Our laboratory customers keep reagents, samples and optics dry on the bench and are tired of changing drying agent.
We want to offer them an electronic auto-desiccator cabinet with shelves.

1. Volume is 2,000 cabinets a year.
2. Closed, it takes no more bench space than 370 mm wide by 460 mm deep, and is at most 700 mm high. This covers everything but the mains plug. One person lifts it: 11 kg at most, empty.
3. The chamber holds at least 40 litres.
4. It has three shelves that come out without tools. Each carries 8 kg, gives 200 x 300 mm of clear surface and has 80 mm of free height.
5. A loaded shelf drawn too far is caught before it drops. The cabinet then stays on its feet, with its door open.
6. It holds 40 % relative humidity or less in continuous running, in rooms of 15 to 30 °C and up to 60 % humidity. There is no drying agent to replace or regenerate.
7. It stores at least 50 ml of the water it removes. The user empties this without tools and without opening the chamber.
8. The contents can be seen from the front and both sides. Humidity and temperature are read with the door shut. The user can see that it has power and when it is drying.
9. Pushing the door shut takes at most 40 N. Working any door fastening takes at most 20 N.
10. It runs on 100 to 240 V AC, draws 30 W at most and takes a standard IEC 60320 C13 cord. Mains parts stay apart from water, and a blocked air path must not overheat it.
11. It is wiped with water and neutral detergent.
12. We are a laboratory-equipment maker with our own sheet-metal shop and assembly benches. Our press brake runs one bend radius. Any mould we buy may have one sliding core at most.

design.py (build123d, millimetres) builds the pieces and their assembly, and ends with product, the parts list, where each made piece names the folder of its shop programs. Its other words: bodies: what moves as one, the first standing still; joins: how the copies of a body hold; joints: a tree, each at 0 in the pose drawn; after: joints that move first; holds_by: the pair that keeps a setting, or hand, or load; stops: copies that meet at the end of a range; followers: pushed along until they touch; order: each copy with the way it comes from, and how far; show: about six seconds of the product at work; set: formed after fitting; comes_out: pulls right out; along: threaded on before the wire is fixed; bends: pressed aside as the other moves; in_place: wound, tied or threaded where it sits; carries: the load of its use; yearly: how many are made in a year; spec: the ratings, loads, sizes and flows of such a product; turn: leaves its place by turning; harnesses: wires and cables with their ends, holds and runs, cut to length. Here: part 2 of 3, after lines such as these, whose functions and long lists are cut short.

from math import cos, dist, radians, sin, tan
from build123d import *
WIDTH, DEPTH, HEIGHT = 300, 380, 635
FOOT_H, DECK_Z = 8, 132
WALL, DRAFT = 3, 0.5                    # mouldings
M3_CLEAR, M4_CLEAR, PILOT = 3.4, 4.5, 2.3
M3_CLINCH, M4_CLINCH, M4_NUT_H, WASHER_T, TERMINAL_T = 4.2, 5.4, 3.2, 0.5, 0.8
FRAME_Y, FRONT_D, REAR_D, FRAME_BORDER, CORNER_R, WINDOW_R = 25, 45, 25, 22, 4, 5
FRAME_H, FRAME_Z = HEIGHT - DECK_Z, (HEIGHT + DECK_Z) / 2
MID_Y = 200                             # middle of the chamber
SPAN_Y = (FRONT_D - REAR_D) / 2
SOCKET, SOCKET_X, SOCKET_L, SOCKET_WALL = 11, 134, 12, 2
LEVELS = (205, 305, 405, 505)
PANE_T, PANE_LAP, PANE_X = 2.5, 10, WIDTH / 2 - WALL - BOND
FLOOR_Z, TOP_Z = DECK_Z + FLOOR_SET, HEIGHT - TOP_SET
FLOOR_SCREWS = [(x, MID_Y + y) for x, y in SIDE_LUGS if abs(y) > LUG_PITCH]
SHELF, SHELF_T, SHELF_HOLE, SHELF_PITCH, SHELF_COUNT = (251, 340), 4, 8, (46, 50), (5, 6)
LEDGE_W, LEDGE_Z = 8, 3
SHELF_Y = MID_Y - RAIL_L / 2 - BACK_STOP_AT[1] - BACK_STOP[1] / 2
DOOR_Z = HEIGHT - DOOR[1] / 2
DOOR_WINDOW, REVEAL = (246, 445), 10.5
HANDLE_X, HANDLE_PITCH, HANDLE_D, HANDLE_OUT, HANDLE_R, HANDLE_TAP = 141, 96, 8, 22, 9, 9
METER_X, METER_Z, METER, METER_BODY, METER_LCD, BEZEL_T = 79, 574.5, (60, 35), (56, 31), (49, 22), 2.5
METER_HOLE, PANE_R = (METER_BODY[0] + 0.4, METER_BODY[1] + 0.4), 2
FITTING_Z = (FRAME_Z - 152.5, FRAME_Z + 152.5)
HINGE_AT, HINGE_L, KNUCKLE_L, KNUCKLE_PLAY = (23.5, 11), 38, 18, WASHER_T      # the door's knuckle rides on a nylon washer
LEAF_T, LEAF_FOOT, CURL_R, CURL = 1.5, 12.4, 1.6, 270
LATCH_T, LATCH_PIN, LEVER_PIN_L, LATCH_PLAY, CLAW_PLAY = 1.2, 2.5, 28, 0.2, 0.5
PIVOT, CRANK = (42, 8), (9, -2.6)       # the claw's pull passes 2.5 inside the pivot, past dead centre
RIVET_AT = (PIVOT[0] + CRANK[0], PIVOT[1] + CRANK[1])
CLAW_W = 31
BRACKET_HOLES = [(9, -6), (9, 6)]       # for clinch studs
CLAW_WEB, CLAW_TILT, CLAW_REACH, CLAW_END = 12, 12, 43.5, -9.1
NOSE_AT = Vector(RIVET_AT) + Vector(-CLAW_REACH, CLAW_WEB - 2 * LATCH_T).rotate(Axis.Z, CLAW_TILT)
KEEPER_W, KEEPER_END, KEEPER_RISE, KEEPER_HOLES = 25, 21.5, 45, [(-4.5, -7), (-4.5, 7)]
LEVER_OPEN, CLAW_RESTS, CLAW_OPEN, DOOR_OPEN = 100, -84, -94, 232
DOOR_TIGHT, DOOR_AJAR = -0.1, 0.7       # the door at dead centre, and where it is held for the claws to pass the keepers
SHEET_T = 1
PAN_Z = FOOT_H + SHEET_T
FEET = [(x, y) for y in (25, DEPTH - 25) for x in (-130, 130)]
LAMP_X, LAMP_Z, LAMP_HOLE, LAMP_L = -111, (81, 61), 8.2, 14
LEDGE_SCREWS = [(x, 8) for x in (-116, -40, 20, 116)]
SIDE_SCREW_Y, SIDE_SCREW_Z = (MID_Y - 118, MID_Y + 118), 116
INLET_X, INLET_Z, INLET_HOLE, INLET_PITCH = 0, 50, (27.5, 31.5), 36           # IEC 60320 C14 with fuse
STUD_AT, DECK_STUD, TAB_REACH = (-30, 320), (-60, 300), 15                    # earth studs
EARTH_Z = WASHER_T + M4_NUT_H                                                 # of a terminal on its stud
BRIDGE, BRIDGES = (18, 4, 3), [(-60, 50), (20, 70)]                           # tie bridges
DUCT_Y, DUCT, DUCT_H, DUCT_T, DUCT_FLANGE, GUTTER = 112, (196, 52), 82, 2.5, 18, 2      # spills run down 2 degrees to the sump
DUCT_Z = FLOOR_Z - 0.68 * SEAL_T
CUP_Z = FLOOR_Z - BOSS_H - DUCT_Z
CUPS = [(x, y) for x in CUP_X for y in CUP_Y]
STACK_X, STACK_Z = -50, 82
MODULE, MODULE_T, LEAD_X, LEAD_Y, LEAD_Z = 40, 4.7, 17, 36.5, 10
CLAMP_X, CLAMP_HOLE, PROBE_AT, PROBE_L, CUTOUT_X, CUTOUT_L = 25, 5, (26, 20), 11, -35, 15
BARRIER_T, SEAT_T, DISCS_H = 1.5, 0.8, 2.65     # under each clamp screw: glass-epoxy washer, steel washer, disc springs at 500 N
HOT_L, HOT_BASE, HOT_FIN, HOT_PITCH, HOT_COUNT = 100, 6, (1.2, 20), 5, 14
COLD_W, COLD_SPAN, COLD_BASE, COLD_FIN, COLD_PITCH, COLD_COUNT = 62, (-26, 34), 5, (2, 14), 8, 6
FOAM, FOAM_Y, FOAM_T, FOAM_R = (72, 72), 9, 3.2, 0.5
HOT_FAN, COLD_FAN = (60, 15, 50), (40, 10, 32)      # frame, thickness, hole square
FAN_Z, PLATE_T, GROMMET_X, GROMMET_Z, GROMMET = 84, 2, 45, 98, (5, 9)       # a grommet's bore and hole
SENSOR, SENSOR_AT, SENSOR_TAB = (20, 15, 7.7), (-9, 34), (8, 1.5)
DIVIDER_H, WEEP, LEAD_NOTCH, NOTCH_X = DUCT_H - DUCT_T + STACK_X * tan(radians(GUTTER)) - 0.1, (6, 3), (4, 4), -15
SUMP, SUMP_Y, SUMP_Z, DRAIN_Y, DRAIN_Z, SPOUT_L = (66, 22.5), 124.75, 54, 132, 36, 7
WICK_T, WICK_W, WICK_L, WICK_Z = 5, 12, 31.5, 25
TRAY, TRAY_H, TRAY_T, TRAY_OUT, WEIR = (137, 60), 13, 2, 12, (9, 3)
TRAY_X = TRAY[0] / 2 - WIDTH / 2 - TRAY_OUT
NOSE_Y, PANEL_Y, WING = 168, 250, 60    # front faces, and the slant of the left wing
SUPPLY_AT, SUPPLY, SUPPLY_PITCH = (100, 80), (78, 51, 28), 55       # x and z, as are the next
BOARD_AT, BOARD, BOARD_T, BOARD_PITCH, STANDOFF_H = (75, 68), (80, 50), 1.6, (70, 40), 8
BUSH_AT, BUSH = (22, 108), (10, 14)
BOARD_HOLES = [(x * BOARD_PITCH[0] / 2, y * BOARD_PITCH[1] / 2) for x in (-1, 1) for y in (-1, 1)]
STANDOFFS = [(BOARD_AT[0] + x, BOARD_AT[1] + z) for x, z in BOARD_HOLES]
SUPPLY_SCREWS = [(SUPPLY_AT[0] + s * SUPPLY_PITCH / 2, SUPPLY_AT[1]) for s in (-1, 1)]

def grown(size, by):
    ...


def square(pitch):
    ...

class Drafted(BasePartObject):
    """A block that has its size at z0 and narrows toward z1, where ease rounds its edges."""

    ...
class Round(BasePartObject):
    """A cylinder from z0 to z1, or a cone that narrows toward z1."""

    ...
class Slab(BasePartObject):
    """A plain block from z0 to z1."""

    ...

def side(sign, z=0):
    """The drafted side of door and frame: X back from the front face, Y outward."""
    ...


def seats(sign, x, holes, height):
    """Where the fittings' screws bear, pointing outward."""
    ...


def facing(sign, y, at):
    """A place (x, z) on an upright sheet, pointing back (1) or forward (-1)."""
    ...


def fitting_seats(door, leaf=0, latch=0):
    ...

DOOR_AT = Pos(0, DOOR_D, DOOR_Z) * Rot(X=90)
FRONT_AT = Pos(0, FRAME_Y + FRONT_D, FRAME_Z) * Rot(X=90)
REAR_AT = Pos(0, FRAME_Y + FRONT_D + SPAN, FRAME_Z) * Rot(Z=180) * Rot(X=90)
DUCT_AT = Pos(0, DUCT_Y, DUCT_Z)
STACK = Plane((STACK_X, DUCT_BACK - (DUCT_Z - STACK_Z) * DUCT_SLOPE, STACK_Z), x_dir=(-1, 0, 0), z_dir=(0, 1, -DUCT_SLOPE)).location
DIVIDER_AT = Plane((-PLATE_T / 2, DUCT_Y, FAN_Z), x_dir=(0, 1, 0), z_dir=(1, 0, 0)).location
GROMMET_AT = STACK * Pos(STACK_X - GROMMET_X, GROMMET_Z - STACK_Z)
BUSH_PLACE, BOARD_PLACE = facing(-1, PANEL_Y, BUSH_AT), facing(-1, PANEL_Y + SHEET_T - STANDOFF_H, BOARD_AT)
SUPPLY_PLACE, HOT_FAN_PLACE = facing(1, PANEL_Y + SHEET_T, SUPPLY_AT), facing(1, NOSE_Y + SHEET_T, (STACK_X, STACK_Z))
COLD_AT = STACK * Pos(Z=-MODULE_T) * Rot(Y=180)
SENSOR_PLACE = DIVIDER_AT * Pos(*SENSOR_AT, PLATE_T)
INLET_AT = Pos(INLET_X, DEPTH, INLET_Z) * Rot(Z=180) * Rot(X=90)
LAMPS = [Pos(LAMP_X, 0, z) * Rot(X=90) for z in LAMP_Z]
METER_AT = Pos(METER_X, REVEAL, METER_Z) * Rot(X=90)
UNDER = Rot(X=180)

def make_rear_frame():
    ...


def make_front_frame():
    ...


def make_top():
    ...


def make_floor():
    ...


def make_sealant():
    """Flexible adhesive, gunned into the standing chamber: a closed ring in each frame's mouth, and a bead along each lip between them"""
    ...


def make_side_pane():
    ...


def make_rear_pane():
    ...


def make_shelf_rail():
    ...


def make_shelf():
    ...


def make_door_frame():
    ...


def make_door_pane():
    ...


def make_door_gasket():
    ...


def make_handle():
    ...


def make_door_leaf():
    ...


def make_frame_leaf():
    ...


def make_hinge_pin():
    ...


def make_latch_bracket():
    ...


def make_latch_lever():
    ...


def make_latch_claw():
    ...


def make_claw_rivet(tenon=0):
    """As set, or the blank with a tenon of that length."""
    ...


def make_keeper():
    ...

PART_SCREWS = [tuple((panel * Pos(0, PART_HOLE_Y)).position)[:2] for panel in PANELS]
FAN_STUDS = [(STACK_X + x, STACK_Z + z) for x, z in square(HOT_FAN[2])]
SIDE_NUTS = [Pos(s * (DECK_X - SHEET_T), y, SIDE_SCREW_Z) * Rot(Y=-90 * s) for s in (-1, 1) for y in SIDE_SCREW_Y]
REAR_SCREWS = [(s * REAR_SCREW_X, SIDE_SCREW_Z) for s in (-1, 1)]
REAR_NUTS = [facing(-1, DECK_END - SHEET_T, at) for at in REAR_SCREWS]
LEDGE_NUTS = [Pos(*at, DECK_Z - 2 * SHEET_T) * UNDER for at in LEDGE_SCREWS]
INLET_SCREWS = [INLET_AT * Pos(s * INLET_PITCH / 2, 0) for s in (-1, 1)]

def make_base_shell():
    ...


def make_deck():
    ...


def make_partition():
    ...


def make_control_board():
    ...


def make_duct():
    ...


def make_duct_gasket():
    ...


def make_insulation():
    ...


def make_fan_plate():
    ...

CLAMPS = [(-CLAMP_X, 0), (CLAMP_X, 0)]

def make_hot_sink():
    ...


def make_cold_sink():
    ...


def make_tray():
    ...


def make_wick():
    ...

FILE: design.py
# ---------------------------------------------------------------- bought

def make_screw(d, length, head, height, socket=0):
    with BuildPart() as screw:
        Round(head, 0, height)
        fillet(screw.edges().sort_by(Axis.Z)[-1], 0.6 * height)
        Round(d, 0, -length)
        with BuildSketch(Plane.XY.offset(height)):
            if socket:
                RegularPolygon(socket / 2, 6, major_radius=False)
            else:
                Rectangle(0.9 * d, 0.22 * d)
                Rectangle(0.22 * d, 0.9 * d)
        extrude(amount=-0.6 * height, mode=Mode.SUBTRACT)
    return screw.part


def make_nut(d, flats, height):
    with BuildPart() as nut:
        with BuildSketch():
            RegularPolygon(flats / 2, 6, major_radius=False)
            Circle(d / 2, mode=Mode.SUBTRACT)
        extrude(amount=height)
    return nut.part


def make_ring(bore, d, height):
    with BuildPart() as ring:
        Round(d, 0, height)
        if bore:
            Round(bore, 0, height, mode=Mode.SUBTRACT)
    return ring.part


def make_clinch_nut(d, shank, body, height):
    with BuildPart() as nut:
        Round(body, 0, height)
        Round(shank, 0, -0.9)
        Round(d, -0.9, height, mode=Mode.SUBTRACT)
    return nut.part


def make_earth_tab():
    with BuildPart() as tab:
        with BuildSketch():
            Circle(4)
            Rectangle(6.3, TAB_REACH, align=(Align.CENTER, Align.MIN))      # DIN 46244 tab 6.3 x 0.8
            Circle(2.15, mode=Mode.SUBTRACT)
        extrude(amount=TERMINAL_T)
    return tab.part


def make_cap_screw(d, length, head, socket):
    with BuildPart() as screw:
        Round(head, 0, d)
        chamfer(screw.edges().sort_by(Axis.Z)[-1], 0.1 * d)
        Round(d, 0, -length)
        with BuildSketch(Plane.XY.offset(d)):
            RegularPolygon(socket / 2, 6, major_radius=False)
        extrude(amount=-0.55 * d, mode=Mode.SUBTRACT)
    return screw.part


def make_foot():
    with BuildPart() as foot:
        Round(20, 0, -FOOT_H, 10)
        fillet(foot.edges().sort_by(Axis.Z)[0], 1.5)
        Round(9, -FOOT_H / 2, -FOOT_H, mode=Mode.SUBTRACT)
        Round(4.2, 0, -FOOT_H, mode=Mode.SUBTRACT)
    return foot.part


def make_lamp():
    with BuildPart() as lamp:
        Round(10.5, 0, 3.5, 15)
        Round(8, 0, -LAMP_L)
    return lamp.part


def make_lens():
    with BuildPart() as lens:
        Round(7.2, 3.5, 7.5)
        fillet(lens.edges().sort_by(Axis.Z)[-1], 3)
    return lens.part


def make_hygrometer():
    with BuildPart() as meter:
        Slab(METER, 0, BEZEL_T, 1)
        chamfer(meter.edges().group_by(Axis.Z)[-1], 0.6)
        Slab(METER_BODY, 0, -13, PANE_R)
        Drafted(grown(METER_LCD, 1.5), BEZEL_T, 1, 2.5, 45, Mode.SUBTRACT)
        Slab(METER_LCD, 1, 0, 1, Mode.SUBTRACT)
        with BuildSketch(Plane.XZ):                     # a sprung barb at each end
            edge = METER_BODY[0] / 2
            Polygon((edge, -PANE_T), (edge, -PANE_T - 4), (edge + 0.7, -PANE_T), align=None)
            mirror(about=Plane.YZ)
        extrude(amount=4, both=True)
        with GridLocations(METER_BODY[0] - 4, 0, 2, 1):
            Slab((1.6, 10), 0, -11, mode=Mode.SUBTRACT)
        with GridLocations(METER_BODY[0] - 2, 9, 2, 2):
            Slab((2, 1), 0, -11, mode=Mode.SUBTRACT)
        with GridLocations(METER_BODY[0] - 2, 0, 2, 1):
            Slab((2, 8), 0, -1, mode=Mode.SUBTRACT)
        with GridLocations(3, 0, 6, 1):                 # slits over the sensor
            Slab((1.2, 12), -13, -11, mode=Mode.SUBTRACT)
    return meter.part


def make_display():
    with BuildPart() as display:
        Slab(METER_LCD, 0, 1, 1)
    return display.part


def make_fan(size, thickness, pitch, hole):
    with BuildPart() as fan:
        Slab((size, size), 0, thickness, 3)
        Round(size - 2.5, 0, thickness, mode=Mode.SUBTRACT)
        Round(0.45 * size, 0, thickness - 1)
        with PolarLocations(0, 2):
            Slab((size - 1, 2), 0, 1.5)
        with PolarLocations(0.32 * size, 7), Locations(Pos(Z=0.55 * thickness) * Rot(X=40)):
            Box(0.25 * size, 0.17 * size, 0.8)
        with Locations(square(pitch)):
            Round(hole, 0, thickness, mode=Mode.SUBTRACT)
    return fan.part


def make_peltier():
    with BuildPart() as module:
        Slab((MODULE, MODULE), 0, -MODULE_T)
        for s in (-1, 1):                               # its leads, as far as they are sleeved
            with Locations((s * LEAD_X, 0)):
                with Locations(Pos(Z=-DUCT_T / 2) * Rot(X=-90)):
                    Round(1.5, 0, LEAD_Y)
                with Locations((0, LEAD_Y)):
                    Round(1.7, -DUCT_T + 0.3, LEAD_Z)
    return module.part


def make_thermistor():
    with BuildPart() as probe:
        with BuildSketch():
            RegularPolygon(2.75, 6, major_radius=False)
        extrude(amount=PROBE_L)
        Round(3, 0, -4)
    return probe.part


def make_cutout():
    with BuildPart() as cutout:
        Slab((8, 7), 0, 0.5)
        Round(3.2, 0, 0.5, mode=Mode.SUBTRACT)
        with Locations((-4 - CUTOUT_L / 2, 0)):
            Slab((CUTOUT_L, 7), 0, 4, 1)
    return cutout.part


def make_sensor():
    length, width, height = SENSOR
    with BuildPart() as sensor:
        Slab((SENSOR_TAB[0], 10), 0, SENSOR_TAB[1])
        Round(3.2, 0, SENSOR_TAB[1], mode=Mode.SUBTRACT)
        with Locations(((SENSOR_TAB[0] + length) / 2, 0)):
            Slab((length, width), 0, height, 1)
            with GridLocations(3, 0, 4, 1):
                Slab((1.4, 10), height, height - 1, mode=Mode.SUBTRACT)
    return sensor.part


def make_grommet(bore, hole, wall):
    with BuildPart() as grommet:
        Round(hole, 0, -wall)
        Round(hole + 2.5, 0, 1.5)
        Round(hole + 2.5, -wall, -wall - 1.5)
        Round(bore, 1.5, -wall - 1.5, mode=Mode.SUBTRACT)
    return grommet.part


# Seen from outside, earth up: line is on the left, and the earth pin is the longest. Pins: x, y and tip.
INLET_PINS, INLET_SPADES, INLET_D = [(7, 3, -2), (-7, 3, -2), (0, 7, 1)], {"L": (-7, -4), "N": (7, -4), "PE": (0, 7)}, 21


def make_inlet():
    with BuildPart() as inlet:
        Slab((44, 15), 0, 3, 5)
        Slab(grown(INLET_HOLE, 1.5), 0, 3, 2)
        Slab(grown(INLET_HOLE, -0.2), 0, -INLET_D, 1)
        with BuildSketch(Plane.XY.offset(3)), Locations((0, 5)):    # IEC 60320 C14
            Polygon((-12.3, -8.2), (12.3, -8.2), (12.3, 3.5), (7.6, 8.2), (-7.6, 8.2), (-12.3, 3.5), align=None)
        extrude(amount=-17.5, mode=Mode.SUBTRACT)
        for x, y, tip in INLET_PINS:
            with Locations((x, y)):
                Slab((2, 4), -15, tip)
        with Locations((0, -10)):                       # fuse drawer
            Slab((24, 8), 3, 4, 1)
        with GridLocations(INLET_PITCH, 0, 2, 1):
            Round(3.2, 0, 3, mode=Mode.SUBTRACT)
    return inlet.part


TERMINAL_PITCH, TERMINALS_W = 8, 12


def make_supply():
    with BuildPart() as supply:
        Slab(SUPPLY[:2], 0, SUPPLY[2])
        with Locations((-(SUPPLY[0] + TERMINALS_W) / 2, 0)):    # shrouded terminal block
            Slab((TERMINALS_W, 5 * TERMINAL_PITCH + 2), 4, 20)
            with GridLocations(0, TERMINAL_PITCH, 1, 5):
                Round(5, 20, 15, mode=Mode.SUBTRACT)
        with GridLocations(SUPPLY_PITCH, 0, 2, 1):
            Round(3, 0, 5, mode=Mode.SUBTRACT)
    return supply.part


if __name__ == "__main__":
    side_pane, rail, shelf = make_side_pane(), make_shelf_rail(), make_shelf()
    door_leaf, frame_leaf, hinge_pin = make_door_leaf(), make_frame_leaf(), make_hinge_pin()
    bracket, lever, claw, keeper = make_latch_bracket(), make_latch_lever(), make_latch_claw(), make_keeper()
    lamp, lens, foot, rivet, spring_pin = make_lamp(), make_lens(), make_foot(), make_claw_rivet(), make_ring(0, LATCH_PIN, LEVER_PIN_L)
    button_3x8, button_3x6, button_4x8 = make_screw(3, 8, 5.7, 1.65, 2), make_screw(3, 6, 5.7, 1.65, 2), make_screw(4, 8, 7.6, 2.2, 2.5)
    pan_3x5, pan_3x8, pan_3x10, pan_3x20 = (make_screw(3, length, 5.6, 2.4) for length in (5, 8, 10, 20))
    button_4x10, tapping_29, cap_4x20 = make_screw(4, 10, 7.6, 2.2, 2.5), make_screw(2.9, 9.5, 5.5, 2.4), make_cap_screw(4, 20, 7, 3)
    nut_3, nut_4, nut_8 = make_nut(3, 5.5, 2.4), make_nut(4, 7, M4_NUT_H), make_nut(8, 13, 4)
    lock_nut, clinch_3, clinch_4, stud = make_nut(3, 5.5, 4), make_clinch_nut(3, M3_CLINCH, 6.3, 1.5), make_clinch_nut(4, M4_CLINCH, 7.9, 2), make_ring(0, 4, 12)
    washer_3, washer_4, toothed, thrust = (make_ring(*size, WASHER_T) for size in ((3.2, 7), (4.3, 9), (4.3, 8), (3.2, 6)))
    studs = [Pos(*STUD_AT, PAN_Z), Pos(*DECK_STUD, DECK_Z - SHEET_T) * Rot(Y=180)]
    stud_3x8, stud_3x25, standoff = make_ring(0, 3, 8), make_ring(0, 3, 25), make_ring(3, M3_CLINCH, STANDOFF_H)
    barrier, seat, discs = make_ring(4.2, 10, BARRIER_T), make_ring(4.3, 9, SEAT_T), make_ring(4.2, 10, DISCS_H)
    hinges = [side(-1, z) * Pos(*HINGE_AT) for z in FITTING_Z]
    latches = [side(1, z) for z in FITTING_Z]
    assembly = Compound(children=[
        Location() * make_base_shell(),  # Base shell-1
        Pos(Z=DECK_Z) * make_deck(),  # Deck-1
        Pos(0, MID_Y, FLOOR_Z) * make_floor(),  # Floor-1
        Pos(0, MID_Y, TOP_Z) * Rot(Y=180) * make_top(),  # Top-1
        FRONT_AT * make_front_frame(),  # Front frame-1
        REAR_AT * make_rear_frame(),  # Rear frame-1
        *[Pos(s * PANE_X, MID_Y + SPAN_Y, (FLOOR_Z + TOP_Z) / 2) * Rot(Z=-90 * s) * Rot(X=90) * side_pane for s in (-1, 1)],  # Side pane
        Location() * make_sealant(),  # Sealant-1
        REAR_AT * Pos(Z=REAR_D) * make_rear_pane(),  # Rear pane-1
        *[Pos(s * SOCKET_X, MID_Y, z) * Rot(Z=90 + 90 * s) * Rot(X=90) * rail for s in (-1, 1) for z in LEVELS[1:]],  # Shelf rail
        *[Pos(0, SHELF_Y, z + LEDGE_Z) * shelf for z in LEVELS[1:]],  # Shelf
        DOOR_AT * make_door_frame(),  # Door frame-1
        Pos(0, REVEAL + PANE_T, DOOR_Z) * Rot(X=90) * make_door_pane(),  # Door pane-1
        Pos(0, REVEAL + PANE_T, FRAME_Z) * Rot(X=-90) * make_door_gasket(),  # Door gasket-1
        Pos(HANDLE_X, 0, DOOR_Z) * Rot(X=90) * make_handle(),  # Handle-1
        *[Pos(HANDLE_X, WALL, DOOR_Z + s * HANDLE_PITCH / 2) * Rot(X=-90) * washer_4 for s in (-1, 1)],  # Handle washer
        *[Pos(HANDLE_X, WALL + WASHER_T, DOOR_Z + s * HANDLE_PITCH / 2) * Rot(X=-90) * button_4x10 for s in (-1, 1)],  # Handle screw
        METER_AT * make_hygrometer(),  # Hygrometer-1
        METER_AT * make_display(),  # Hygrometer display-1
        *[at * door_leaf for at in hinges],  # Door leaf
        *[at * Rot(Y=180) * frame_leaf for at in hinges],  # Frame leaf
        *[at * Pos(Z=HINGE_L / 2) * hinge_pin for at in hinges],  # Hinge pin
        *[at * Pos(Z=-KNUCKLE_L / 2) * UNDER * thrust for at in hinges],  # Hinge washer
        *[at * Pos(*PIVOT) * bracket for at in latches],  # Latch bracket
        *[at * Pos(*PIVOT) * lever for at in latches],  # Latch lever
        *[at * Pos(*RIVET_AT) * Rot(Z=CLAW_TILT) * claw for at in latches],  # Latch claw
        *[at * Pos(KEEPER_END, 0) * keeper for at in latches],  # Keeper
        *[at * Pos(*PIVOT, -LEVER_PIN_L / 2) * spring_pin for at in latches],  # Lever pin
        *[at * Pos(*RIVET_AT, -CLAW_W / 2) * UNDER * rivet for at in latches],  # Claw rivet
        *[at * UNDER * stud_3x8 for at in seats(1, PIVOT[0], BRACKET_HOLES, LATCH_T)],  # Latch stud
        *[at * button_3x8 for at in fitting_seats(True, LEAF_T, LATCH_T)],  # Door screw
        *[at * UNDER * nut_3 for at in fitting_seats(True, -WALL, -WALL)],  # Door nut
        *[at * button_3x8 for at in fitting_seats(False, LEAF_T)[:4]],  # Frame screw
        *[at * UNDER * washer_3 for at in fitting_seats(False, -WALL, -WALL)],  # Sealing washer
        *[at * UNDER * Pos(Z=WASHER_T) * nut_3 for at in fitting_seats(False, -WALL, -WALL)],  # Frame nut
        *[Pos(*at, DECK_Z - SHEET_T) * UNDER * tapping_29 for at in FLOOR_SCREWS],  # Floor screw
        *[Pos(*at, DECK_Z) * button_3x6 for at in LEDGE_SCREWS],  # Ledge screw
        *[Pos(s * WIDTH / 2, y, SIDE_SCREW_Z) * Rot(Y=90 * s) * button_3x6 for s in (-1, 1) for y in SIDE_SCREW_Y],  # Side screw
        *[facing(1, DEPTH, at) * button_3x6 for at in REAR_SCREWS],  # Rear screw
        *[at * clinch_3 for at in REAR_NUTS],  # Rear nut
        *[at * clinch_3 for at in LEDGE_NUTS],  # Ledge nut
        *[at * clinch_3 for at in SIDE_NUTS],  # Side nut
        *[Pos(*at, PAN_Z) * clinch_4 for at in FEET],  # Foot nut
        *[Pos(*at, FOOT_H) * foot for at in FEET],  # Foot
        *[Pos(*at, FOOT_H / 2) * UNDER * button_4x8 for at in FEET],  # Foot screw
        LAMPS[0] * lamp,  # Power lamp-1
        LAMPS[0] * lens,  # Power lamp lens-1
        LAMPS[1] * lamp,  # Drying lamp-1
        LAMPS[1] * lens,  # Drying lamp lens-1
        *[at * Pos(Z=-SHEET_T) * UNDER * nut_8 for at in LAMPS],  # Lamp nut
        INLET_AT * make_inlet(),  # Mains inlet-1
        *[at * Pos(Z=3) * pan_3x10 for at in INLET_SCREWS],  # Inlet screw
        *[at * Pos(Z=-SHEET_T) * UNDER * lock_nut for at in INLET_SCREWS],  # Inlet nut
        *[at * Pos(Z=-SHEET_T) * stud for at in studs],  # Earth stud
        *[at * Pos(Z=z) * nut_4 for at in studs for z in (WASHER_T, EARTH_Z + TERMINAL_T + WASHER_T)],  # Earth nut
        *[at * Pos(Z=z) * toothed for at in studs for z in (0, EARTH_Z + TERMINAL_T)],  # Earth washer
        studs[1] * Pos(Z=EARTH_Z) * make_earth_tab(),  # Earth tab-1
        Location() * make_partition(),  # Partition-1
        *[Pos(*at, PAN_Z + SHEET_T) * clinch_3 for at in PART_SCREWS],  # Partition nut
        *[Pos(*at, FOOT_H) * UNDER * button_3x6 for at in PART_SCREWS],  # Partition screw
        BUSH_PLACE * make_grommet(*BUSH, SHEET_T),  # Partition grommet-1
        SUPPLY_PLACE * make_supply(),  # Power supply-1
        *[facing(-1, PANEL_Y, at) * pan_3x5 for at in SUPPLY_SCREWS],  # Supply screw
        *[facing(-1, PANEL_Y + SHEET_T, at) * standoff for at in STANDOFFS],  # Standoff
        BOARD_PLACE * make_control_board(),  # Control board-1
        *[BOARD_PLACE * Pos(*at, BOARD_T) * pan_3x8 for at in BOARD_HOLES],  # Board screw
        HOT_FAN_PLACE * make_fan(*HOT_FAN, 4.3),  # Hot fan-1
        *[facing(1, NOSE_Y, at) * stud_3x25 for at in FAN_STUDS],  # Hot fan stud
        *[facing(1, NOSE_Y + SHEET_T + HOT_FAN[1], at) * lock_nut for at in FAN_STUDS],  # Hot fan nut
        Pos(TRAY_X, DRAIN_Y, PAN_Z) * make_tray(),  # Tray-1
        DUCT_AT * make_duct(),  # Duct-1
        DUCT_AT * make_duct_gasket(),  # Duct gasket-1
        *[DUCT_AT * Pos(*at, CUP_Z - DUCT_T) * UNDER * tapping_29 for at in CUPS],  # Flange screw
        facing(-1, DRAIN_Y + WICK_T / 2, (STACK_X, WICK_Z)) * make_wick(),  # Wick-1
        STACK * Pos(Z=-DUCT_T - FOAM_T) * make_insulation(),  # Insulation-1
        COLD_AT * make_cold_sink(),  # Cold sink-1
        STACK * make_peltier(),  # Peltier module-1
        STACK * make_hot_sink(),  # Hot sink-1
        *[STACK * Pos(*at, HOT_BASE) * barrier for at in CLAMPS],  # Clamp washer
        *[STACK * Pos(*at, HOT_BASE + BARRIER_T) * seat for at in CLAMPS],  # Spring seat
        *[STACK * Pos(*at, HOT_BASE + BARRIER_T + SEAT_T) * discs for at in CLAMPS],  # Spring washer
        *[STACK * Pos(*at, HOT_BASE + BARRIER_T + SEAT_T + DISCS_H) * cap_4x20 for at in CLAMPS],  # Clamp screw
        COLD_AT * Pos(*PROBE_AT, COLD_BASE) * make_thermistor(),  # Thermistor-1
        STACK * Pos(CUTOUT_X, 0, HOT_BASE) * make_cutout(),  # Thermal cut-out-1
        STACK * Pos(CUTOUT_X, 0, HOT_BASE + 0.5) * pan_3x5,  # Cut-out screw-1
        DIVIDER_AT * make_fan_plate(),  # Fan plate-1
        DIVIDER_AT * Pos(Z=PLATE_T) * make_fan(*COLD_FAN, M3_CLEAR),  # Cold fan-1
        *[DIVIDER_AT * Pos(*at) * UNDER * pan_3x20 for at in square(COLD_FAN[2])],  # Cold fan screw
        *[DIVIDER_AT * Pos(*at, PLATE_T + COLD_FAN[1]) * lock_nut for at in square(COLD_FAN[2])],  # Cold fan nut
        SENSOR_PLACE * make_sensor(),  # Humidity sensor-1
        DIVIDER_AT * Pos(*SENSOR_AT) * UNDER * pan_3x10,  # Sensor screw-1
        SENSOR_PLACE * Pos(Z=SENSOR_TAB[1]) * lock_nut,  # Sensor nut-1
        GROMMET_AT * make_grommet(*GROMMET, DUCT_T),  # Grommet-1
    ])


def spot(place, *point):
    return [round(v, 2) for v in (place * Pos(*point)).position]


def way(place, *direction):
    return [round(v, 5) for v in (place * Pos(*direction)).position - place.position]


def names(piece, first, last=None):
    return [f"{piece}-{i}" for i in (range(first, last + 1) if last else range(1, first + 1))]


def put(copies, direction, travel=40):
    return {"put": [copies] if isinstance(copies, str) else copies, "from": direction, "travel": travel}


def plug(ref, **more):
    return {"board": "Control board-1", "ref": ref, **more}


def leads(copy, place, point, out, row, pitch):
    return {"on": copy, "by": "lead", "at": spot(place, *point), "out": way(place, *out), "row": way(place, *row), "pitch": pitch}


def terminals(place):
    """Screw terminals of the supply, about this place from the middle one."""
    point = spot(SUPPLY_PLACE, -SUPPLY[0] / 2 - TERMINALS_W, place * TERMINAL_PITCH, 12)
    return {"on": "Power supply-1", "by": "ferrule", "at": point, "out": LEFT, "row": DOWN, "pitch": TERMINAL_PITCH}


def act(name, moved, grip, point, by, curve, kind="joint", source="worked"):
    return {"act": name, kind: moved, "from": curve[0][0], "to": curve[-1][0], "grip": grip, "at": point, "hold": "Base shell-1",
            "by": by, "curve": curve, "source": source}


def made(folder, material, finish):
    return {"folder": folder, "material": material, "finish": finish}


UP, DOWN, FRONT, BACK, LEFT, RIGHT = [0, 0, 1], [0, 0, -1], [0, -1, 0], [0, 1, 0], [-1, 0, 0], [1, 0, 0]
OUT_L, OUT_R, IN_L, IN_R = (way(side(s), 0, v, 0) for v in (1, -1) for s in (-1, 1))
HOT_WAY = way(STACK, 0, 0, 1)
WHITE, PAINT, BRIGHT, STEEL = "#eef0f4 plastic", "#eceff1 paint", "polished stainless steel", "stainless steel 304"
METER_UNIT = "panel thermo-hygrometer with LCD and LR44 cell, 60 x 35"
GREEN_LAMP, RED_LAMP = (f"LED panel lamp 8 mm, {colour}, 12 V 0.1 W, chrome bezel threaded M8 x 0.75" for colour in ("green", "red"))
LAMP_THREAD = [{"male": True, "d": 8, "pitch": 0.75, "from": [0, 0, 0], "to": [0, 0, -LAMP_L]}]
THROUGH_BUSH = [spot(BUSH_PLACE, 0, 0, z) for z in (-9, 8)]
UNLATCHED = {f"{part} {n}": angle for n in (1, 2) for part, angle in (("lever", LEVER_OPEN), ("claw", CLAW_OPEN))}
UNHOOKED = {f"claw {n}": CLAW_OPEN for n in (1, 2)}
DOOR_HINGE = {"type": "hinge", "at": spot(side(-1, FRAME_Z), *HINGE_AT), "axis": DOWN}
TAIL_AT, NOSE_TIP = spot(side(1, FITTING_Z[1]), PIVOT[0] + 25, PIVOT[1] + 10), spot(side(1, FITTING_Z[1]), NOSE_AT.X + 4, NOSE_AT.Y + 2)
HANDLE_AT, SHELF_EDGE = [HANDLE_X, -HANDLE_OUT, DOOR_Z], [20, SHELF_Y - SHELF[1] / 2, LEVELS[2] + LEDGE_Z + SHELF_T / 2]
SEALED, RUNNERS = ["Door gasket-1", "Front frame-1"], [["Shelf-2", "Shelf rail-2"], ["Shelf-2", "Shelf rail-5"]]
LATCHED, RIVETED = [SEALED, ["Latch claw-2", "Keeper-2"]], [["Latch lever-2", "Claw rivet-2"]]
USUAL = "usual for its kind"
KNUCKLES = [[f"Door leaf-{n}", f"Hinge pin-{n}"] for n in (1, 2)]

product = {
    "name": "Electronic auto-desiccator cabinet",
    "yearly": 2000,
    "pieces": {
        "Base shell": made("base_shell", "steel DC01", PAINT),
        "Deck": made("deck", "steel DC01", PAINT),
        "Partition": made("partition", "galvanised steel DX51D", "zinc steel"),
        "Floor": made("floor", "ABS", WHITE),
        "Top": made("top", "ABS", WHITE),
        "Front frame": made("front_frame", "ABS", WHITE),
        "Rear frame": made("rear_frame", "ABS", WHITE),
        "Side pane": made("side_pane", "PC", "clear"),
        "Rear pane": made("rear_pane", "PC", "clear"),
        "Sealant": made("sealant", "cast polyurethane", WHITE),      # two-part and solvent-free, as PC needs
        "Shelf rail": made("shelf_rail", "PC", "clear"),
        "Shelf": made("shelf", "PC", "#e0e8ff clear"),
        "Door frame": made("door_frame", "ABS", WHITE),
        "Door pane": made("door_pane", "PC", "clear"),
        "Door gasket": made("door_gasket", "foam", "#d8dadc foam"),
        "Handle": made("handle", STEEL, BRIGHT),
        "Door leaf": made("door_leaf", STEEL, BRIGHT),
        "Frame leaf": made("frame_leaf", STEEL, BRIGHT),
        "Hinge pin": made("hinge_pin", STEEL, BRIGHT),
        "Latch bracket": made("latch_bracket", STEEL, BRIGHT),
        "Latch lever": made("latch_lever", STEEL, BRIGHT),
        "Latch claw": made("latch_claw", STEEL, BRIGHT),
        "Claw rivet": {**made("claw_rivet", STEEL, BRIGHT), "set": True},
        "Keeper": made("keeper", STEEL, BRIGHT),
        "Control board": made("control_board", "FR4", "green plastic"),
        "Duct": made("duct", "ABS V0", "grey plastic"),
        "Duct gasket": made("duct_gasket", "foam", "black foam"),
        "Fan plate": made("fan_plate", "ABS V0", "grey plastic"),
        "Insulation": made("insulation", "foam", "black foam"),
        "Cold sink": made("cold_sink", "aluminium 6063-T6", "aluminium"),
        "Hot sink": made("hot_sink", "aluminium 6063-T6", "aluminium"),
        "Tray": made("tray", "PP", "grey plastic"),
        "Wick": made("wick", "felt", "white felt"),
        "Hygrometer": {"bought": METER_UNIT, "finish": "#2c3c4c plastic", "material": "ABS", "grams": 20},
        "Hygrometer display": {"bought": METER_UNIT, "finish": "#5c6b5e plastic", "material": "glass", "grams": 3},
        "Power lamp": {"bought": GREEN_LAMP, "finish": "chrome", "material": "brass", "grams": 5, "threads": LAMP_THREAD},
        "Power lamp lens": {"bought": GREEN_LAMP, "finish": "#14521e plastic", "material": "PC", "grams": 0.2},
        "Drying lamp": {"bought": RED_LAMP, "finish": "chrome", "material": "brass", "grams": 5, "threads": LAMP_THREAD},
        "Drying lamp lens": {"bought": RED_LAMP, "finish": "#4a1018 plastic", "material": "PC", "grams": 0.2},
        "Mains inlet": {"bought": "IEC 60320 C14 mains inlet with fuse 5 x 20 T1A 250 V", "finish": "black plastic", "material": "PA6", "grams": 18},
        "Power supply": {"bought": "enclosed power supply 100-240 V AC to 12 V 25 W, shrouded terminals", "finish": "zinc steel", "material": "aluminium", "grams": 170,
                         "threads": [{"male": False, "d": 3, "pitch": 0.5, "from": [s * SUPPLY_PITCH / 2, 0, 0], "to": [s * SUPPLY_PITCH / 2, 0, 5]} for s in (-1, 1)]},
        "Peltier module": {"bought": "Peltier module 40 x 40, 12 V 19 W, edge sealed", "finish": "white ceramic", "material": "alumina", "grams": 24},
        "Thermistor": {"bought": "sealed NTC thermistor probe 10k B3950, stainless M3 stud", "finish": BRIGHT, "material": STEEL, "grams": 2,
                       "threads": [{"male": True, "d": 3, "pitch": 0.5, "from": [0, 0, 0], "to": [0, 0, -4]}]},
        "Humidity sensor": {"bought": "humidity and temperature sensor AM2302, 5 V, with lead", "finish": "white plastic", "material": "ABS", "grams": 3},
        "Thermal cut-out": {"bought": "bimetal thermal cut-out 70 C 5 A with screw tab", "finish": "zinc steel", "material": "steel", "grams": 2},
        "Hot fan": {"bought": "fan 60 x 15, 12 V 1.2 W", "finish": "black plastic", "material": "PBT-GF30", "grams": 35},
        "Cold fan": {"bought": "fan 40 x 10, 12 V 0.5 W, damp-proof", "finish": "black plastic", "material": "PBT-GF30", "grams": 15},
        "Grommet": {"bought": "rubber grommet 5 x 9", "finish": "black rubber", "material": "rubber EPDM", "grams": 0.5},
        "Partition grommet": {"bought": "rubber grommet 10 x 14", "finish": "black rubber", "material": "rubber EPDM", "grams": 0.7},
        "Foot": {"bought": "screw-on rubber foot 20 x 8", "finish": "black rubber", "material": "rubber EPDM", "grams": 3},
        "Lever pin": {"bought": "spring pin ISO 8752 2.5 x 28, stainless", "finish": BRIGHT, "material": "stainless spring steel 301", "grams": 0.7},     # drawn solid, as fitted
        "Latch stud": {"bought": "STUD M3x8", "finish": BRIGHT, "material": "stainless steel 420"},
        # Door and frame screws and the latch studs have a nylon patch, which locks and seals the thread
        **{name: {"bought": "ISO7380 M3x8", "finish": BRIGHT, "material": STEEL} for name in ("Door screw", "Frame screw")},
        **{name: {"bought": "ISO4032 M3", "finish": BRIGHT, "material": STEEL} for name in ("Door nut", "Frame nut")},
        **{name: {"bought": "TAPPING 2.9x9.5", "material": STEEL} for name in ("Floor screw", "Flange screw")},
        **{name: {"bought": "ISO10511 M3", "material": STEEL} for name in ("Inlet nut", "Cold fan nut", "Hot fan nut", "Sensor nut")},
        **{name: {"bought": "ISO7045 M3x10", "material": STEEL} for name in ("Inlet screw", "Sensor screw")},
        **{name: {"bought": "CLINCH M3"} for name in ("Ledge nut", "Side nut", "Rear nut", "Partition nut")},
        **{name: {"bought": "ISO7380 M3x6", "finish": "zinc steel"} for name in ("Side screw", "Rear screw", "Partition screw")},
        **{name: {"bought": "ISO7045 M3x5"} for name in ("Supply screw", "Cut-out screw")},
        "Clamp screw": {"bought": "ISO4762 M4x20", "finish": BRIGHT, "material": STEEL},
        "Clamp washer": {"bought": "glass-epoxy insulating washer 4.2 x 10 x 1.5", "finish": "green plastic", "material": "G10", "grams": 0.2},
        "Spring seat": {"bought": "ISO7089 M4", "material": STEEL},
        "Spring washer": {"bought": "disc spring washers DIN 2093 10 x 4.2 x 0.6, four in series, 3.4 free, 500 N at 2.65",       # drawn as one ring
                          "finish": BRIGHT, "material": "stainless spring steel 301", "grams": 1.2},
        "Cold fan screw": {"bought": "ISO7045 M3x20", "material": STEEL},
        "Sealing washer": {"bought": "NYLON M3"},

        "Hinge washer": {"bought": "nylon washer DIN 433, 3.2 x 6 x 0.5", "finish": "white plastic", "material": "PA6", "grams": 0.01},
        "Handle screw": {"bought": "ISO7380 M4x10"},
        "Board screw": {"bought": "ISO7045 M3x8"},
        "Foot nut": {"bought": "CLINCH M4"},
        "Ledge screw": {"bought": "ISO7380 M3x6", "finish": "blackened steel"},
        "Foot screw": {"bought": "ISO7380 M4x8"},
        "Hot fan stud": {"bought": "STUD M3x25"},
        "Lamp nut": {"bought": "ISO4035 M8x0.75"},
        "Earth stud": {"bought": "STUD M4x12"},
        "Earth nut": {"bought": "ISO4032 M4"},
        "Handle washer": {"bought": "DIN137 M4"},
        "Earth washer": {"bought": "toothed lock washer DIN 6798 A 4.3", "finish": "zinc steel", "material": "spring steel", "grams": 0.1},       # drawn without teeth
        "Earth tab": {"bought": "earth tab 6.3 x 0.8 with M4 eye", "finish": "brass", "material": "brass", "grams": 0.8},
        "Standoff": {"bought": "STANDOFF M3x8"},
    },
    "bodies": {
        "cabinet": ["Base shell-1"],
        "door": ["Door frame-1", "Door pane-1", "Door gasket-1", "Handle-1", "Hygrometer-1", "Hygrometer display-1",
                 *names("Handle screw", 2), *names("Handle washer", 2), *names("Door leaf", 2), *names("Keeper", 2), *names("Door screw", 8), *names("Door nut", 8)],
        **{f"washer {n}": [f"Hinge washer-{n}"] for n in (1, 2)},
        **{f"lever {n}": [f"Latch lever-{n}", f"Lever pin-{n}"] for n in (1, 2)},
        **{f"claw {n}": [f"Latch claw-{n}", f"Claw rivet-{n}"] for n in (1, 2)},
        **{f"shelf {n}": [f"Shelf-{n}"] for n in (1, 2, 3)},
        "tray": ["Tray-1"],
    },
    "joins": [      # cement, the silicone under the rear and door panes, and the module's heat paste are drawn without thickness
        *[[plate, frame, "glue"] for plate in ("Floor-1", "Top-1") for frame in ("Front frame-1", "Rear frame-1")],     # solvent cement, on the plates' butting ends only
        *[["Sealant-1", part, "glue"] for part in ("Floor-1", "Top-1", "Front frame-1", "Rear frame-1", *names("Side pane", 2))],
        ["Rear pane-1", "Rear frame-1", "glue"], ["Door pane-1", "Door frame-1", "glue"],       # neutral silicone
        ["Door gasket-1", "Door pane-1", "glue"], ["Duct gasket-1", "Duct-1", "glue"], ["Insulation-1", "Duct-1", "glue"],      # adhesive backs
        *[[rail, frame, "snap"] for rail in names("Shelf rail", 6) for frame in ("Front frame-1", "Rear frame-1")],
        # Lenses and display come fixed in their bought units
        ["Power lamp lens-1", "Power lamp-1", "glue"], ["Drying lamp lens-1", "Drying lamp-1", "glue"], ["Hygrometer display-1", "Hygrometer-1", "glue"],
        ["Hygrometer-1", "Door pane-1", "snap"],        # onto a bead of neutral silicone that seals its bezel
        ["Grommet-1", "Duct-1", "snap"], ["Partition grommet-1", "Partition-1", "snap"], ["Wick-1", "Duct-1", "press"],
        *[[f"Hinge pin-{n}", f"Frame leaf-{n}", "press"] for n in (1, 2)],     # the knurl is drawn at its crests
        *[[f"Lever pin-{n}", f"Latch lever-{n}", "press"] for n in (1, 2)],
        *[[f"Claw rivet-{n}", f"Latch claw-{n}", "stake"] for n in (1, 2)],
        *[[stud, f"Latch bracket-{n}", "press"] for n in (1, 2) for stud in names("Latch stud", 2 * n - 1, 2 * n)],
        *[[part, "Partition-1", "press"] for part in names("Standoff", 4) + names("Hot fan stud", 4) + names("Partition nut", 4)],
        # Studs and nuts are clinched into bare steel and masked before the powder coat
        *[[part, "Base shell-1", "press"] for part in ("Earth stud-1", *names("Foot nut", 4), *names("Ledge nut", 4))],
        *[[part, "Deck-1", "press"] for part in ("Earth stud-2", *names("Side nut", 4), *names("Rear nut", 2))],
    ],
    "joints": [
        # The door follows a lever all the way only if the other is open; either may be first, here the lower
        *[{"name": f"lever {n}", "type": "hinge", "on": "cabinet", "moves": f"lever {n}", "at": spot(side(1, z), *PIVOT), "axis": DOWN,
           "range": [0, LEVER_OPEN], "after": {"lever 1": LEVER_OPEN} if n == 2 else {},
           "holds_by": [f"Latch claw-{n}", f"Keeper-{n}"]} for n, z in enumerate(FITTING_Z, 1)],
        *[{"name": f"claw {n}", "type": "hinge", "on": f"lever {n}", "moves": f"claw {n}", "at": spot(side(1, z), *RIVET_AT), "axis": DOWN,
           "range": [CLAW_OPEN, 0], "after": {f"lever {n}": LEVER_OPEN}, "holds_by": "hand"} for n, z in enumerate(FITTING_Z, 1)],
        # The door's one swing is split in three at its free-turning washers: the gasket pushes it after the lower claw,
        # the upper claw draws it back from there, and the hand opens it from ajar
        {"name": "seal 1", **DOOR_HINGE, "on": "cabinet", "moves": "washer 1", "range": [DOOR_TIGHT, DOOR_AJAR]},
        {"name": "seal 2", **DOOR_HINGE, "on": "washer 1", "moves": "washer 2", "range": [DOOR_TIGHT - DOOR_AJAR, 0]},
        {"name": "door", **DOOR_HINGE, "on": "washer 2", "moves": "door", "range": [0, DOOR_OPEN - DOOR_AJAR], "after": UNLATCHED, "holds_by": "hand"},
        *[{"name": f"shelf {n}", "type": "slide", "on": "cabinet", "moves": f"shelf {n}", "at": [0, MID_Y, z + LEDGE_Z], "axis": FRONT,
           "range": [0, SHELF[1]], "comes_out": True, "after": {**UNLATCHED, "door": 110}} for n, z in enumerate(LEVELS[1:], 1)],
        {"name": "tray", "type": "slide", "on": "cabinet", "moves": "tray", "at": [TRAY_X, DRAIN_Y, PAN_Z], "axis": LEFT, "range": [0, TRAY[0] - TRAY_OUT], "comes_out": True},
    ],
    # The gasket presses each keeper into its claw's nose, and so also keeps the hooked claw down.
    "followers": [
        *[{"joint": f"claw {n}", "between": [f"Latch claw-{n}", "Door frame-1"], "toward": 1} for n in (1, 2)],
        *[{"joint": f"seal {n}", "between": [f"Keeper-{n}", f"Latch claw-{n}"], "toward": 1} for n in (1, 2)],
    ],
    "bends": [SEALED],      # the lips press the sponge aside as the door shuts
    "stops": [
        *[{"joint": f"lever {n}", "at": 0, "between": [f"Claw rivet-{n}", f"Latch bracket-{n}"]} for n in (1, 2)],
        *[{"joint": f"lever {n}", "at": LEVER_OPEN, "between": [f"Latch lever-{n}", f"Latch bracket-{n}"]} for n in (1, 2)],
        *[{"joint": f"claw {n}", "at": CLAW_OPEN, "between": [f"Latch claw-{n}", f"Latch lever-{n}"]} for n in (1, 2)],
        {"joint": "door", "at": DOOR_OPEN - DOOR_AJAR, "between": ["Door frame-1", "Front frame-1"]},       # not a stop to be forced
        *[{"joint": f"shelf {n}", "at": 0, "between": [f"Shelf-{n}", f"Shelf rail-{n}"]} for n in (1, 2, 3)],
        {"joint": "tray", "at": 0, "between": ["Tray-1", "Base shell-1"]},
    ],
    "carries": [{"on": [shelf], "newtons": 100} for shelf in names("Shelf", 3)],
    "order": [
        {"put": ["Base shell-1"]},
        put("Earth stud-1", DOWN), put(names("Foot nut", 4), UP, 130), {"put": names("Ledge nut", 4), "path": [[0, 0, -5], [0, 30, 0], [0, 0, 30]]},
        put(names("Foot", 4), DOWN), put(names("Foot screw", 4), DOWN),
        put(["Power lamp-1", "Power lamp lens-1"], FRONT), put(["Drying lamp-1", "Drying lamp lens-1"], FRONT), put(names("Lamp nut", 2), BACK, 20),
        put("Mains inlet-1", BACK), put(names("Inlet screw", 2), BACK), put(names("Inlet nut", 2), FRONT, 25),
        {"group": "partition", "steps": [
            {"put": ["Partition-1"]}, put(names("Partition nut", 4), UP, 20), put(names("Standoff", 4), BACK), put(names("Hot fan stud", 4), FRONT),
            put("Partition grommet-1", FRONT), put("Hot fan-1", BACK), put(names("Hot fan nut", 4), BACK),
            put("Power supply-1", BACK), put(names("Supply screw", 2), FRONT), put("Control board-1", FRONT), put(names("Board screw", 4), FRONT)]},
        put("@partition", UP, 130), put(names("Partition screw", 4), DOWN),
        *[put(part, UP, 130) for part in ("Earth washer-1", "Earth nut-1", "Earth washer-2", "Earth nut-2")],
        {"group": "cold fan", "steps": [
            {"put": ["Fan plate-1"]}, put("Cold fan-1", RIGHT), put(names("Cold fan screw", 4), LEFT), put(names("Cold fan nut", 4), RIGHT),
            put("Humidity sensor-1", RIGHT), put("Sensor screw-1", LEFT), put("Sensor nut-1", RIGHT)]},
        {"group": "cold sink", "steps": [{"put": ["Cold sink-1"]}, put("Thermistor-1", way(COLD_AT, 0, 0, 1))]},
        {"group": "dryer", "steps": [
            {"put": ["Duct-1"]}, put("Grommet-1", HOT_WAY),
            *[{"put": [part], "path": [[0, -10, 0], [0, 0, 100]]} for part in ("Insulation-1", "@cold sink")],
            put("Peltier module-1", HOT_WAY), put("Hot sink-1", HOT_WAY),
            *[put(names(part, 2), HOT_WAY) for part in ("Clamp washer", "Spring seat", "Spring washer", "Clamp screw")],
            put("Thermal cut-out-1", HOT_WAY), put("Cut-out screw-1", HOT_WAY), put("Wick-1", DOWN), put("@cold fan", UP, 90), put("Duct gasket-1", UP)]},
        {"group": "deck", "steps": [
            {"put": ["Deck-1"]}, put(names("Side nut", 2), RIGHT), put(names("Side nut", 3, 4), LEFT), put(names("Rear nut", 2), FRONT, 20), put("Earth stud-2", UP),
            *[put(part, DOWN) for part in ("Earth washer-3", "Earth nut-3", "Earth tab-1", "Earth washer-4", "Earth nut-4")]]},
        # Each latch is pinned, and riveted on an orbital riveter, at the bench.
        *[{"group": f"latch {n}", "steps": [
            {"put": [f"Latch bracket-{n}"]}, put(names("Latch stud", 2 * n - 1, 2 * n), OUT_R), put(f"Latch lever-{n}", OUT_R), put(f"Lever pin-{n}", UP),
            put(f"Latch claw-{n}", way(side(1), -1, 1, 0), 30), put(f"Claw rivet-{n}", UP)]} for n in (1, 2)],
        # A jig centres the frames while their cement sets; the sealant is gunned in afterwards.
        {"group": "chamber", "steps": [
            {"put": ["Floor-1"]}, put(names("Side pane", 2), UP), put("Top-1", UP), put("Front frame-1", FRONT, 60), put("Rear frame-1", BACK, 60),
            {"put": ["Sealant-1"], "in_place": "poured"}, put("Rear pane-1", BACK), put("@deck", DOWN), put(names("Floor screw", 4), DOWN),
            put(names("Frame leaf", 2), OUT_L), put(names("Frame screw", 4), OUT_L), put(names("Sealing washer", 4), IN_L, 20), put(names("Frame nut", 4), IN_L, 20),
            put("@latch 1", OUT_R), put("@latch 2", OUT_R), put(names("Sealing washer", 5, 8), IN_R, 20), put(names("Frame nut", 5, 8), IN_R, 20),
            put("@dryer", DOWN), put(names("Flange screw", 6), DOWN)]},
        # The dryer's two plugs and the deck's earth lead are pushed on while the chamber is held off.
        put("@chamber", UP, 110), put(names("Ledge screw", 4), UP, 20), put(names("Side screw", 2), LEFT), put(names("Side screw", 3, 4), RIGHT),
        put(names("Rear screw", 2), BACK), put("Tray-1", LEFT, 140),
        *[{"put": names("Shelf rail", first, first + 2), "path": [[0, 0, 20], [inward, 0, 0], [0, -400, 0]]} for first, inward in ((1, 30), (4, -30))],
        put(names("Shelf", 3), FRONT, 400),
        {"group": "door", "steps": [
            {"put": ["Door frame-1"]}, put("Handle-1", FRONT), put(names("Handle washer", 2), BACK), put(names("Handle screw", 2), BACK),
            put(names("Door leaf", 2), OUT_L), put(names("Door screw", 4), OUT_L), {"put": names("Door nut", 4), "path": [[6, 0, 0], [0, 30, 0]]},
            put(names("Keeper", 2), OUT_R), put(names("Door screw", 5, 8), OUT_R), {"put": names("Door nut", 5, 8), "path": [[-6, 0, 0], [0, 30, 0]]},
            put("Door pane-1", BACK), put(["Hygrometer-1", "Hygrometer display-1"], FRONT), put("Door gasket-1", BACK)]},
        # The door slips its keepers under the claws, and is then swung into its knuckles.
        {"put": ["@door"], "turn": {"at": [90, 0, DOOR_Z], "axis": UP, "angle": 1}, "path": [[-5, 0, 0], [0, -40, 0]]},
        put(names("Hinge washer", 2), LEFT, 10), put(names("Hinge pin", 2), UP, 45),
    ],
    "harnesses": [
        {"name": "Mains", "after": "Earth nut-1",
         "ends": {"inlet": {"on": "Mains inlet-1", "by": "spade 4.8", "at": spot(INLET_AT, 0, 0, -INLET_D), "out": FRONT,
                            "pins": {pin: spot(INLET_AT, x, y, -INLET_D) for pin, (x, y) in INLET_SPADES.items()}},
                  "ac": terminals(1), "stud": {"on": "Earth stud-1", "by": "ring M4", "at": [*STUD_AT, PAN_Z + EARTH_Z], "out": RIGHT, "row": UP},
                  "deck": {"on": "Earth tab-1", "by": "spade 6.3", "out": BACK, "row": RIGHT,
                           "at": [DECK_STUD[0], DECK_STUD[1] + TAB_REACH, DECK_Z - SHEET_T - EARTH_Z - TERMINAL_T / 2]}},
         "holds": {"y": {"at": [INLET_X, 318, 42], "along": FRONT}},
         "runs": [["inlet", 32, "y"], {"via": ["y", 80, "ac"], "cover": "sleeve"}, ["y", 45, "stud"], ["y", 260, [-50, 270, 40], [-105, 320, 70], "deck"]],
         "wires": [["L", "inlet.L", "ac.3", "0.75 mm2 brown", 0.3], ["N", "inlet.N", "ac.2", "0.75 mm2 blue", 0.3],
                   *[["PE", *ends, "0.75 mm2 green-yellow"] for ends in (("inlet.PE", "stud.1"), ("stud.1", "ac.1"), ("stud.1", "deck.1"))]]},
        {"name": "Supply", "after": "Board screw-4", "ends": {"dc": terminals(-1.5), "j1": plug("J1")}, "runs": [["dc", 105, *THROUGH_BUSH, "j1"]],
         "wires": [["VIN", "dc.1", "j1.1", "AWG20 red", 1.8], ["GND", "dc.2", "j1.2", "AWG20 black", 1.8]]},
        {"name": "Hot fan", "after": "Board screw-4",
         "ends": {"j3": plug("J3"), "fan": leads("Hot fan-1", HOT_FAN_PLACE, (18, -18, HOT_FAN[1]), UP, RIGHT, 1.2)},
         "runs": [{"via": ["fan", 210, [-14, 250, 108], [5, 268, 110], *THROUGH_BUSH, "j3"], "cover": "bonded"}],
         "wires": [["+12V", "j3.1", "fan.1", "AWG26 red", 0.1], ["GND", "j3.2", "fan.2", "AWG26 black", 0.1]]},
        {"name": "Lamps", "after": "Partition screw-4",
         "ends": {"j5": plug("J5", fitted_in_place=True), "power": leads("Power lamp-1", LAMPS[0], (0, 0, -LAMP_L), DOWN, RIGHT, 2.5),
                  "drying": leads("Drying lamp-1", LAMPS[1], (0, 0, -LAMP_L), DOWN, RIGHT, 2.5)},
         "holds": {"y": {"at": [-100, 48, 40], "along": DOWN},
                   **{f"t{n}": {"tie": "Base shell-1", "at": [x, y, PAN_Z + BRIDGE[2] + 1.3], "along": RIGHT} for n, (x, y) in enumerate(BRIDGES, 1)}},
         "runs": [["power", 65, "y"], ["drying", 45, "y"], {"via": ["y", 55, "t1", 90, "t2", 205, "j5"], "cover": "sleeve"}],
         "wires": [["TEC+", "j5.1", "drying.1", "AWG26 orange", 0.01], ["TEC-", "j5.2", "drying.2", "AWG26 grey", 0.01],
                   ["GND", "j5.3", "power.2", "AWG26 black", 0.01], ["+12V", "j5.4", "power.1", "AWG26 red", 0.01]]},
        # With the module's cold face up and its leads toward the fitter, the red lead is on the right.
        {"name": "Module", "after": "Duct gasket-1",
         "ends": {"j2": plug("J2", fitted_in_place=True, after="@chamber"), "cut": leads("Thermal cut-out-1", STACK, (CUTOUT_X - 4 - CUTOUT_L, 0, HOT_BASE + 2), LEFT, BACK, 3),
                  **{pole: leads("Peltier module-1", STACK, (s * LEAD_X, LEAD_Y, LEAD_Z), UP, RIGHT, 2) for pole, s in (("plus", 1), ("minus", -1))}},
         "holds": {"y1": {"at": [-10, 157, 120], "along": RIGHT}, "y2": {"at": [36, 158, 90], "along": RIGHT}},
         "runs": [["plus", 68, "y1"], ["minus", 30, "y1"], ["y1", 62, "y2"], ["cut", 40, "y2"], ["y2", 170, [75, 180, 85], "j2"]],
         "wires": [["+12V", "j2.1", "cut.1", "AWG22 white", 1.6], ["TEC+", "cut.2", "j2.2", "AWG22 white", 1.6],
                   ["TEC+", "j2.3", "plus.1", "AWG22 red", 1.6], ["TEC-", "minus.1", "j2.4", "AWG22 black", 1.6]]},
        {"name": "Duct", "after": "@cold fan",
         "ends": {"j4": plug("J4", fitted_in_place=True, after="@chamber"), "probe": leads("Thermistor-1", COLD_AT, (*PROBE_AT, COLD_BASE + PROBE_L), UP, RIGHT, 1.2),
                  "fan": leads("Cold fan-1", DIVIDER_AT, (9, 18.5, PLATE_T + COLD_FAN[1]), UP, RIGHT, 1.2),
                  "sensor": leads("Humidity sensor-1", SENSOR_PLACE, (SENSOR[0] + 2, 0, SENSOR[2]), UP, BACK, 1.2)},
         "holds": {"y": {"at": [GROMMET_X, 118, GROMMET_Z], "along": BACK},
                   "seal": {"by": "glue", "on": "Grommet-1", "at": spot(GROMMET_AT, 0, 0, -DUCT_T / 2), "along": HOT_WAY}},      # silicone fills the bore
         "runs": [["probe", 118, *[spot(DIVIDER_AT, NOTCH_X, DUCT_Z - FAN_Z - LEAD_NOTCH[1] / 2, z) for z in (-5, 8)], "y"], ["fan", 40, "y"], ["sensor", 48, "y"],
                  ["y", 22, "seal"], {"via": ["seal", 200, [115, 170, 70], "j4"], "cover": "sleeve"}],
         "wires": [["SENSE", "j4.1", "probe.1", "AWG26 white", 0.001], ["GND", "j4.2", "probe.2", "AWG26 black", 0.001],
                   ["+5V", "j4.3", "sensor.1", "AWG26 orange", 0.002], ["GND", "j4.4", "sensor.3", "AWG26 black", 0.002], ["DATA", "j4.5", "sensor.2", "AWG26 yellow", 0.001],
                   ["FAN-", "j4.6", "fan.2", "AWG26 blue", 0.04], ["+12V", "j4.7", "fan.1", "AWG26 red", 0.04]]},
    ],
